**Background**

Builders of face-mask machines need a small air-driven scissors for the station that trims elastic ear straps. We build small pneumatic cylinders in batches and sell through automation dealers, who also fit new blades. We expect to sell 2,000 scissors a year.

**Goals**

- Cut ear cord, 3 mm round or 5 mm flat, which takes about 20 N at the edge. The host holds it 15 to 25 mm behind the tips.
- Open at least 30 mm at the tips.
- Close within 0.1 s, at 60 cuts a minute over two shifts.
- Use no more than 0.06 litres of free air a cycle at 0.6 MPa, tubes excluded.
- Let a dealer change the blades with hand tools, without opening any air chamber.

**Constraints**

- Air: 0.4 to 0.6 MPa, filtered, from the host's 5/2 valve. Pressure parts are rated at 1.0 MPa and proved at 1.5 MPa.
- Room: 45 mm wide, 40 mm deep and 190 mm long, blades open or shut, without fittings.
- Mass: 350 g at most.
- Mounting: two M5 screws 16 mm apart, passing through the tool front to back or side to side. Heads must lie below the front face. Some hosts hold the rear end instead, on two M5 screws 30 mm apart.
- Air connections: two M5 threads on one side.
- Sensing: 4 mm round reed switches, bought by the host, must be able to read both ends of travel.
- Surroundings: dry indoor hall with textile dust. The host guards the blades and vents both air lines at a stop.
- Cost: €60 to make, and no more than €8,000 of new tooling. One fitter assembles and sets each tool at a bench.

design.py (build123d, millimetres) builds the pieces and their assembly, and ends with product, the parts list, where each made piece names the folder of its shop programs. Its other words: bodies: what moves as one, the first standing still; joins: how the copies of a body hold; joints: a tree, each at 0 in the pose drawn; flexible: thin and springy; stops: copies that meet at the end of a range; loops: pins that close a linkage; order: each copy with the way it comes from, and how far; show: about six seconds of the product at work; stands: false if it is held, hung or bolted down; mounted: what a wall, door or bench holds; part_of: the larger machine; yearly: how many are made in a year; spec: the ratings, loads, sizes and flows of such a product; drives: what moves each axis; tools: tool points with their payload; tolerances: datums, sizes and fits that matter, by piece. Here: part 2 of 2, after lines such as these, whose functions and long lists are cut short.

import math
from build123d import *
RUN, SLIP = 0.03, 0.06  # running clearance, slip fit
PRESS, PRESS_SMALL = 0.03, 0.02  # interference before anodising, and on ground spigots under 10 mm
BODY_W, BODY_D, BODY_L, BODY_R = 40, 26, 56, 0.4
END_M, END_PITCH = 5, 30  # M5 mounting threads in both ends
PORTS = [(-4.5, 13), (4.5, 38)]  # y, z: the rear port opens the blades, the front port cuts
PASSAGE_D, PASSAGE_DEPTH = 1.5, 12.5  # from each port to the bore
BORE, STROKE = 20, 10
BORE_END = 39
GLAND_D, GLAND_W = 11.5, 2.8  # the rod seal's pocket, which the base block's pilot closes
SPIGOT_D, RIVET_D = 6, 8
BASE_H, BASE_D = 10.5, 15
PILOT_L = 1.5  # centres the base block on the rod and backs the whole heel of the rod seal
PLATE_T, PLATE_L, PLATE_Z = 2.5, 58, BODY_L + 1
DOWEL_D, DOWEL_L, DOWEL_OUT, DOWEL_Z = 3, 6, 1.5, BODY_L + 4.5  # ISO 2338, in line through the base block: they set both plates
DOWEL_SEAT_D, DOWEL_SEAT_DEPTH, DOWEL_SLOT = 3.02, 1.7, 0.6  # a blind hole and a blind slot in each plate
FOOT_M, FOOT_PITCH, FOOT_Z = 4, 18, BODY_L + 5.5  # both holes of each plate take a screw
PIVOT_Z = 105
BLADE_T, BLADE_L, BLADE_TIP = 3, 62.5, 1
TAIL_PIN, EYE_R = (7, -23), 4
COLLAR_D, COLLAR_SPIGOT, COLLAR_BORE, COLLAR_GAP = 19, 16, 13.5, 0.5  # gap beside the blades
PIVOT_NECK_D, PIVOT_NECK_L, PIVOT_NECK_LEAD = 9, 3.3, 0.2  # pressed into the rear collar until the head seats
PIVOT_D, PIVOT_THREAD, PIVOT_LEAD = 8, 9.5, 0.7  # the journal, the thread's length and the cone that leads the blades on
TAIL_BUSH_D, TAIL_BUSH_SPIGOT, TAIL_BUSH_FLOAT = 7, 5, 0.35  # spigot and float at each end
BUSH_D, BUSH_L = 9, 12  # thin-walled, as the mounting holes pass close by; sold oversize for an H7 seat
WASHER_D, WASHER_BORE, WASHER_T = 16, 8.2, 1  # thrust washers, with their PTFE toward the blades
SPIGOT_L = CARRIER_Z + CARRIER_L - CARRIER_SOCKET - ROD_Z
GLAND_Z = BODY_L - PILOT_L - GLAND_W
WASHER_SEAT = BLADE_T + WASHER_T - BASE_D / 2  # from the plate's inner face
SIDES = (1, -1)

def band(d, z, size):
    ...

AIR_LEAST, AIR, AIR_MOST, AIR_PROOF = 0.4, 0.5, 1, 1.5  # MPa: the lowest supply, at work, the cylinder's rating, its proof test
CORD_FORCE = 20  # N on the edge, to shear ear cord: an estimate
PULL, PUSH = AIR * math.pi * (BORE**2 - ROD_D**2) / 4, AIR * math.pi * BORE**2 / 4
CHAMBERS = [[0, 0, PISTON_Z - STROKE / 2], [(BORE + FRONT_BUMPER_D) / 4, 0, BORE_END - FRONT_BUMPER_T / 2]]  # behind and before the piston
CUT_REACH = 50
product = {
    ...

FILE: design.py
    "tolerances": {
        "Cylinder body": {"general": "ISO 2768-mK", "datums": [[0, (BODY_D + GLAND_D) / 4, BODY_L], [BORE / 2, 0, BORE_END / 2]],
                          "features": [{"at": [BORE / 2, 0, BORE_END / 2], "size": "H8", "ra": 0.4}, {"at": [BUSH_D / 2, 0, BORE_END + BUSH_L / 2], "size": "H7", "position": 0.03},
                                       {"at": [GLAND_D / 2, 0, GLAND_Z + GLAND_W / 2], "size": "H8", "position": 0.1}]},
        "Base block": {"general": "ISO 2768-fH", "datums": [[FOOT_PITCH / 2, 0, 0], [(GLAND_D - SLIP) / 2, 0, -PILOT_L / 2]],
                       "features": [band(GLAND_D - SLIP, -PILOT_L / 2, "js8"), *[{"at": [x * END_PITCH / 2, -BASE_D / 3, DOWEL_Z - BODY_L], "d": DOWEL_D, "size": "H7", "position": 0.05} for x in SIDES]]},
        "Side plate": {"general": "ISO 2768-mK", "datums": [[0, -COLLAR_D, 0], [COLLAR_SPIGOT / 2, 0, PLATE_T / 2]],
                       "features": [band(COLLAR_SPIGOT, PLATE_T / 2, "H7"), {"at": [-END_PITCH / 2, DOWEL_Z - PIVOT_Z, DOWEL_SEAT_DEPTH / 2], "d": DOWEL_SEAT_D, "size": "H8", "position": 0.03},
                                    *[{"at": [END_PITCH / 2, DOWEL_Z - PIVOT_Z + side * DOWEL_SEAT_D / 2, DOWEL_SEAT_DEPTH / 2], "place": 0.02} for side in SIDES]]},
        "Blade": {"general": "ISO 2768-mK", "datums": [[TAIL_PIN[0] / 2, TAIL_PIN[1] / 2, 0], [PIVOT_D / 2, 0, BLADE_T / 2]],
                  "features": [{"at": [PIVOT_D / 2, 0, BLADE_T / 2], "size": "H6", "ra": 0.4}, {"at": [*TAIL_PIN, BLADE_T / 2], "size": "H6", "position": 0.05}]},
        "Front collar": {"features": [band(COLLAR_SPIGOT + PRESS, PLATE_T / 2, "js7"), band(COLLAR_BORE, PLATE_T / 2, "H8")]},
        "Rear collar": {"datums": [[(COLLAR_D + COLLAR_SPIGOT) / 4, 0, 0]],
                        "features": [band(COLLAR_SPIGOT + PRESS, PLATE_T / 2, "js7"), band(PIVOT_NECK_D, WASHER_SEAT / 2, "H7"), {"at": [(WASHER_D + PIVOT_NECK_D) / 4, 0, WASHER_SEAT], "place": 0.05}]},
        "Pivot bolt": {"features": [band(PIVOT_NECK_D + PRESS_SMALL, PIVOT_NECK_L / 2, "js6")]},
        "Piston rod": {"features": [band(SPIGOT_D + PRESS_SMALL, SPIGOT_L / 2, "js6")]},
        "Tail bush": {"features": [band(TAIL_BUSH_SPIGOT + PRESS_SMALL, BLADE_T / 2, "js6")]},
    },
    "stands": False,
    "mounted": ["Cylinder body-1"],
    "part_of": "face-mask machine",
    "spec": {
        "grams": 280,
        "size": [40, 33, 165.5],
        "mates": [["Cylinder body-1", "M5"]],
        "flows": [{"of": "air", "bar": 10 * AIR_MOST, "in": [BODY_W / 2 - 1, y, z], "out": chamber, "bore": PASSAGE_D} for (y, z), chamber in zip(PORTS, CHAMBERS)],
        # Both blades cut at once, so each has half of the pull at the lowest supply
        "work": [{"drive": "stroke", "by": "fluid", "out": blade, "travel": 17, "newtons": CORD_FORCE * CUT_REACH, "rated": round(PULL * AIR_LEAST / AIR / 2)} for blade in ("front blade", "rear blade")],
        "loads": [{"in": "Cylinder body-1", "bar": 10 * AIR_PROOF}, {"joint": "stroke", "newtons": round(PUSH * AIR_MOST / AIR)}],
    },
}
